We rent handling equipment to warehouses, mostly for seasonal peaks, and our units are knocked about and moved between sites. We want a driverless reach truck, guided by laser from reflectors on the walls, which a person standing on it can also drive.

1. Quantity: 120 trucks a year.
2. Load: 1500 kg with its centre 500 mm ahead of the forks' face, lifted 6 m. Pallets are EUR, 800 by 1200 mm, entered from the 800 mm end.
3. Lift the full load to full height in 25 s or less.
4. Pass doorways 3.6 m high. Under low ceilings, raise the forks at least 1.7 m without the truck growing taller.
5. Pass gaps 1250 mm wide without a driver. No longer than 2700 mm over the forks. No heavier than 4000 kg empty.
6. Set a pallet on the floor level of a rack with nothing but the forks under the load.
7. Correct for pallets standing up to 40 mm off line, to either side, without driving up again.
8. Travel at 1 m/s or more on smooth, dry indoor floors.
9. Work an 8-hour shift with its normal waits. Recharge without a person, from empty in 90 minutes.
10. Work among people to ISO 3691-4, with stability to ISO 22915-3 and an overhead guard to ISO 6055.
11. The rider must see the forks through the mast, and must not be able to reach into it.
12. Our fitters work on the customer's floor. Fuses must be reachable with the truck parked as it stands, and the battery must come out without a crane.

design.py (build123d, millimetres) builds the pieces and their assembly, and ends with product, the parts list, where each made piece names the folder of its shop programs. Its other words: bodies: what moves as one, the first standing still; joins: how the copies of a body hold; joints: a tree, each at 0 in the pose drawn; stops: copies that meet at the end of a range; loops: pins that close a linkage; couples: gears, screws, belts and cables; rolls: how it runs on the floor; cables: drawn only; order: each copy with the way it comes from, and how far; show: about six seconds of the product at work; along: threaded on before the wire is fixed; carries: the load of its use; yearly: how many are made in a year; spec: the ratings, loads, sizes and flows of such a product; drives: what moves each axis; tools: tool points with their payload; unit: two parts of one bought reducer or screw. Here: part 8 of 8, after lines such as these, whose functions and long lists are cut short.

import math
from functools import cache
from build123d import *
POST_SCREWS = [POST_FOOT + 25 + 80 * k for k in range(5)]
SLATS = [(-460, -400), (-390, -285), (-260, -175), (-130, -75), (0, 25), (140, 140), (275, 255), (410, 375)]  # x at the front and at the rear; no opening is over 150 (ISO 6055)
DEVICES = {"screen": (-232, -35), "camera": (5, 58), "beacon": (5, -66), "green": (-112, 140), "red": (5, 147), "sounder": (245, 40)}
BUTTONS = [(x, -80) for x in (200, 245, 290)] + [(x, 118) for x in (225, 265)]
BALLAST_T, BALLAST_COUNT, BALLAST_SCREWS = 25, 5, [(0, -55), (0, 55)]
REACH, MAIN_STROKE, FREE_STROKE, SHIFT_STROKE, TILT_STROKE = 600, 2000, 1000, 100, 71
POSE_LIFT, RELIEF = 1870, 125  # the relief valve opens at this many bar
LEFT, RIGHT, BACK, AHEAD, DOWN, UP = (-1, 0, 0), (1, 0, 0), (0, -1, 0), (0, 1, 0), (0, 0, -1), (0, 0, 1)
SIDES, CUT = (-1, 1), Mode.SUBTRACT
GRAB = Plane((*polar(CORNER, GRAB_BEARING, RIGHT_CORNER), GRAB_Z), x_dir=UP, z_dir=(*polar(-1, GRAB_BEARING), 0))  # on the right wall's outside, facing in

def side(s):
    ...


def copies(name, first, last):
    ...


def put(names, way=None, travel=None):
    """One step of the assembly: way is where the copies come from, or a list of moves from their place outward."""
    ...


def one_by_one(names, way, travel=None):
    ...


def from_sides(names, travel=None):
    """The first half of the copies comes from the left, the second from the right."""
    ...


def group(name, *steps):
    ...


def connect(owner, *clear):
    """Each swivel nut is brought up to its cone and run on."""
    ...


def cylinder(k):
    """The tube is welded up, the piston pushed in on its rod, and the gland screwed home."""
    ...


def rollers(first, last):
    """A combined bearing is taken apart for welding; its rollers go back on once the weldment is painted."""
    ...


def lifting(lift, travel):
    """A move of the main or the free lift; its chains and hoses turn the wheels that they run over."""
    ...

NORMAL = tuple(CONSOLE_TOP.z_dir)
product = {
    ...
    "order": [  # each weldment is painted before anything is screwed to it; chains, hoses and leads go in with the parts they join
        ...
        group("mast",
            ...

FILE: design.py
              put(copies("Tie clamp", 1, 6), BACK), put(copies("Tie clamp washer", 1, 12), BACK), put(copies("Tie clamp screw", 1, 12), BACK),
              put("Tilt sensor-1", BACK), put(copies("Sensor screw", 5, 6), [(0, 0, 30), (0, -300, 0)]),
              *(step for k, s in zip((1, 2), SIDES) for step in (group(f"pivot {k}", put(f"Pivot block-{k}"), put(f"Pivot bush-{k}", side(s)), put(f"Grease nipple-{k}", UP)), put(f"@pivot {k}", side(s))))),
        group("carriage", put("Carriage floor-1"), put(copies("Clevis lug", 1, 4), UP), put(copies("Rod lug", 1, 2), UP), put("Carriage wall-1", UP), put(copies("Carriage side", 1, 2), UP), put(copies("Pivot seat", 1, 2), UP),
              *from_sides(copies("Roller stub", 1, 4)), *rollers(1, 4), put("@mast", UP), put(copies("Pivot screw", 1, 4), [(0, 0, 130), (0, 400, 0)]),
              cylinder(7), cylinder(8), put(["@cylinder 7", "@cylinder 8"], [(0, 0, 130), (0, -600, 0)]),
              *(put(f"{name}-{k}", [(-out * SIDES[(k - 1) % 2], 0, 0), (0, 0, 130), (0, -600, 0)]) for k in range(1, 5) for name, out in (("Clevis pin", 70), ("Pin screw", 30))),
              *connect([7], (0, 0, 100), (0, -600, 0)), *connect([8], (0, 0, 100), (0, -600, 0)),
              group("support", put("Support plate-1"), put(["Hose guide-1", "Carriage bracket-1"], UP), put("Glide plate-1", UP), put(copies("Glide screw", 1, 4), UP),
                    put("Energy chain link-2", LEFT), put(copies("Link screw", 3, 4), RIGHT, 40)),
              put("@support", [(0, 0, 20), (0, -600, 0)]), put(copies("Support screw", 1, 4), UP)),
        put("@carriage", AHEAD), *one_by_one(["Clevis pin-6", "Pin screw-6"], [(60, 0, 0), (0, 0, 100), (0, 1200, 0)]), *connect(["manifold", 2], (0, 1200, 0)),
        put(copies("Reach stop", 1, 2), AHEAD), put(copies("Stop screw", 1, 2), UP),
        *(group(f"fork {k}", put(f"Fork-{k}"), put(f"Fork tip sensor-{k}", DOWN), put(copies("Tip sensor screw", 2 * k - 1, 2 * k), DOWN)) for k in (1, 2)),
        put(["@fork 1", "@fork 2"], AHEAD), put("Fork shaft-1", RIGHT), put(copies("Shaft set screw", 1, 2), AHEAD), put(copies("Fork lock screw", 1, 2), [(0, 0, 30), (0, 300, 0)]),
        put("Floor mat-1", UP), put(["Pedal switch-1", "Pedal tread-1"], UP), put(copies("Pedal screw", 1, 2), UP),
        put("Bay liner-1", UP), put(copies("Liner screw", 1, 4), [(0, -30, 0), (0, 0, 1200)]), put(copies("Liner screw", 5, 6), [(30, 0, 0), (0, -300, 0)]),
        put("Deck-1", UP), put(copies("Deck screw", 1, 6), UP), put(copies("Conduit grommet", 1, 2), UP), put("Back pad-1", UP),
        put("Grab handle-1", UP), put(copies("Grab handle screw", 1, 2), -GRAB.z_dir),
        group("console", put("Console-1"), put(["Wi-Fi aerial-1", "Battery gauge-1", "Finger levers-1"], NORMAL), put(["Stop button base-1", "Stop button-1"], NORMAL),
              put(["Hand wheel sensor-1", "Hand wheel-1"], NORMAL), put(["Control handle-1", "Control grip-1"], NORMAL),
              put(copies("Backing washer", 1, 2), -Vector(NORMAL)), put(copies("Console nut", 1, 6), -Vector(NORMAL))),
        put("@console", UP), put("Armrest-1", UP), put(copies("Cover washer", 1, 8), UP), put(copies("Cover screw", 1, 8), UP), put(["Disconnect switch-1", "Disconnect stop button-1"], UP), put(copies("Disconnect screw", 1, 2), UP),
        group("column", put("Panel column-1"), put("Column foot-1", DOWN), put("Panel back-1", AHEAD)), put("@column", UP), put(copies("Column screw", 1, 4), UP),
        put("Navigation computer-1", BACK), put(copies("Computer screw", 1, 2), BACK), put(copies("Panel spacer", 1, 4), BACK),
        group("panel", put("Panel case-1"), put(["Touch screen-1", "Obstacle camera-1", "Warning beacon-1", "Ready lamp-1", "Fault lamp-1", "Sounder-1", *copies("Panel button", 1, len(BUTTONS))], BACK), put(copies("Panel nut", 1, len(DEVICES) + len(BUTTONS)), AHEAD)),
        put("@panel", BACK), put(copies("Panel screw", 1, 4), BACK),
        group("guard", put("Roof grid-1"), put(copies("Guard post", 1, 2), DOWN), put("Roof rim-1", DOWN), put("Roof bar-1", DOWN), put(copies("Roof rib", 1, len(SLATS)), DOWN), put("Lidar bracket-1", BACK), put("Rim grommet-1", AHEAD),
              put(["Navigation lidar-1", "Lidar head-1"], UP), put(copies("Lidar screw", 1, 4), DOWN), put(copies("Work lamp", 1, 2), DOWN), put(copies("Lamp screw", 1, 2), UP),
              *one_by_one(["Upper screen-1", copies("Screen sleeve", 13, 16), copies("Screen washer", 13, 16), copies("Screen screw", 5, 8)], AHEAD)),
        put("@guard", UP), *from_sides(copies("Post screw", 1, 2 * len(POST_SCREWS))),
        put(copies("Screen spacer", 1, 8), AHEAD), put("Mast screen-1", [(0, 0, 40), (0, 20, 0), (1200, 0, 0)]),
        put(copies("Screen sleeve", 1, 12), AHEAD), put(copies("Screen washer", 1, 12), AHEAD), put(copies("Screen post screw", 1, 8) + copies("Screen screw", 1, 4), AHEAD),
        group("battery", put("Battery floor-1"), *from_sides(["Battery end-1", "Battery contact end-1"]), put("Battery side-1", BACK), put("Battery side-2", AHEAD),
              *one_by_one(copies("Ballast plate", 1, BALLAST_COUNT), UP), put(copies("Ballast screw", 1, 2), UP), put("Charging contacts-1", [(-40, 0, 0), (0, 0, 300)]), put(copies("Contact screw", 1, 2), [(-40, 0, 0), (0, 0, 300)]),
              put(copies("Cell module", 1, 2), UP), put(copies("Module screw", 1, 8), UP), put(["Pack fuse-1", *copies("Cable lug", 1, 2)], UP), put(copies("Terminal screw", 1, 4), UP),
              group("battery lid", put("Battery lid-1"), put(["Battery management unit-1", "Charge relay-1", "Charge fuse-1"], DOWN), put(copies("Battery unit screw", 1, 6), DOWN),
                    put("Battery plug-1", UP), put(copies("Battery unit screw", 7, 8), UP)),
              put("@battery lid", UP), put(copies("Lid screw", 1, 4), UP)),
        put("@battery", RIGHT), *from_sides(copies("Battery retainer", 1, 2)), *from_sides(copies("Retainer screw", 1, 4)),
        group("door", put("Door-1"), put(["Door lock-1", "Lock plug-1"], BACK), put("Lock nut-1", AHEAD), put("Lock tongue-1", AHEAD), put("Tongue screw-1", AHEAD),
              *(put([f"Hinge door leaf-{k}", f"Hinge wall leaf-{k}"], LEFT) for k in (1, 2)), put(copies("Hinge screw", 5, 8), LEFT), put(copies("Hinge nut", 1, 4), RIGHT)),
        put(copies("Door buffer", 1, 2), BACK), put("@door", [(-12, 0, 0), (0, -500, 0)]), put(copies("Hinge screw", 1, 4), LEFT),
        put("Bumper-1", BACK), put(copies("Bumper screw", 1, 2), BACK), *from_sides(copies("Bumper screw", 3, 4)),
    ],
    "show": [
        {"move": {"drive wheel": 300, **lifting("free", FREE_STROKE - POSE_LIFT / 2)}, "seconds": 1},
        {"move": {**lifting("main", 1200), "side shift": 40, "tilt": -1}, "seconds": 1.4},
        {"move": {"reach": REACH}, "seconds": 0.9},
        {"move": {**lifting("main", 1260), "tilt": 3}, "seconds": 0.5},
        {"move": {"reach": 0, "side shift": 0}, "seconds": 0.9},
        {"move": {**lifting("main", 0), "tilt": 2}, "seconds": 1.1},
        {"move": {**lifting("free", 200 - POSE_LIFT / 2), "drive wheel": 0}, "seconds": 1.2},
        {"move": {"steering": 60}, "seconds": 0.6},
    ],
}
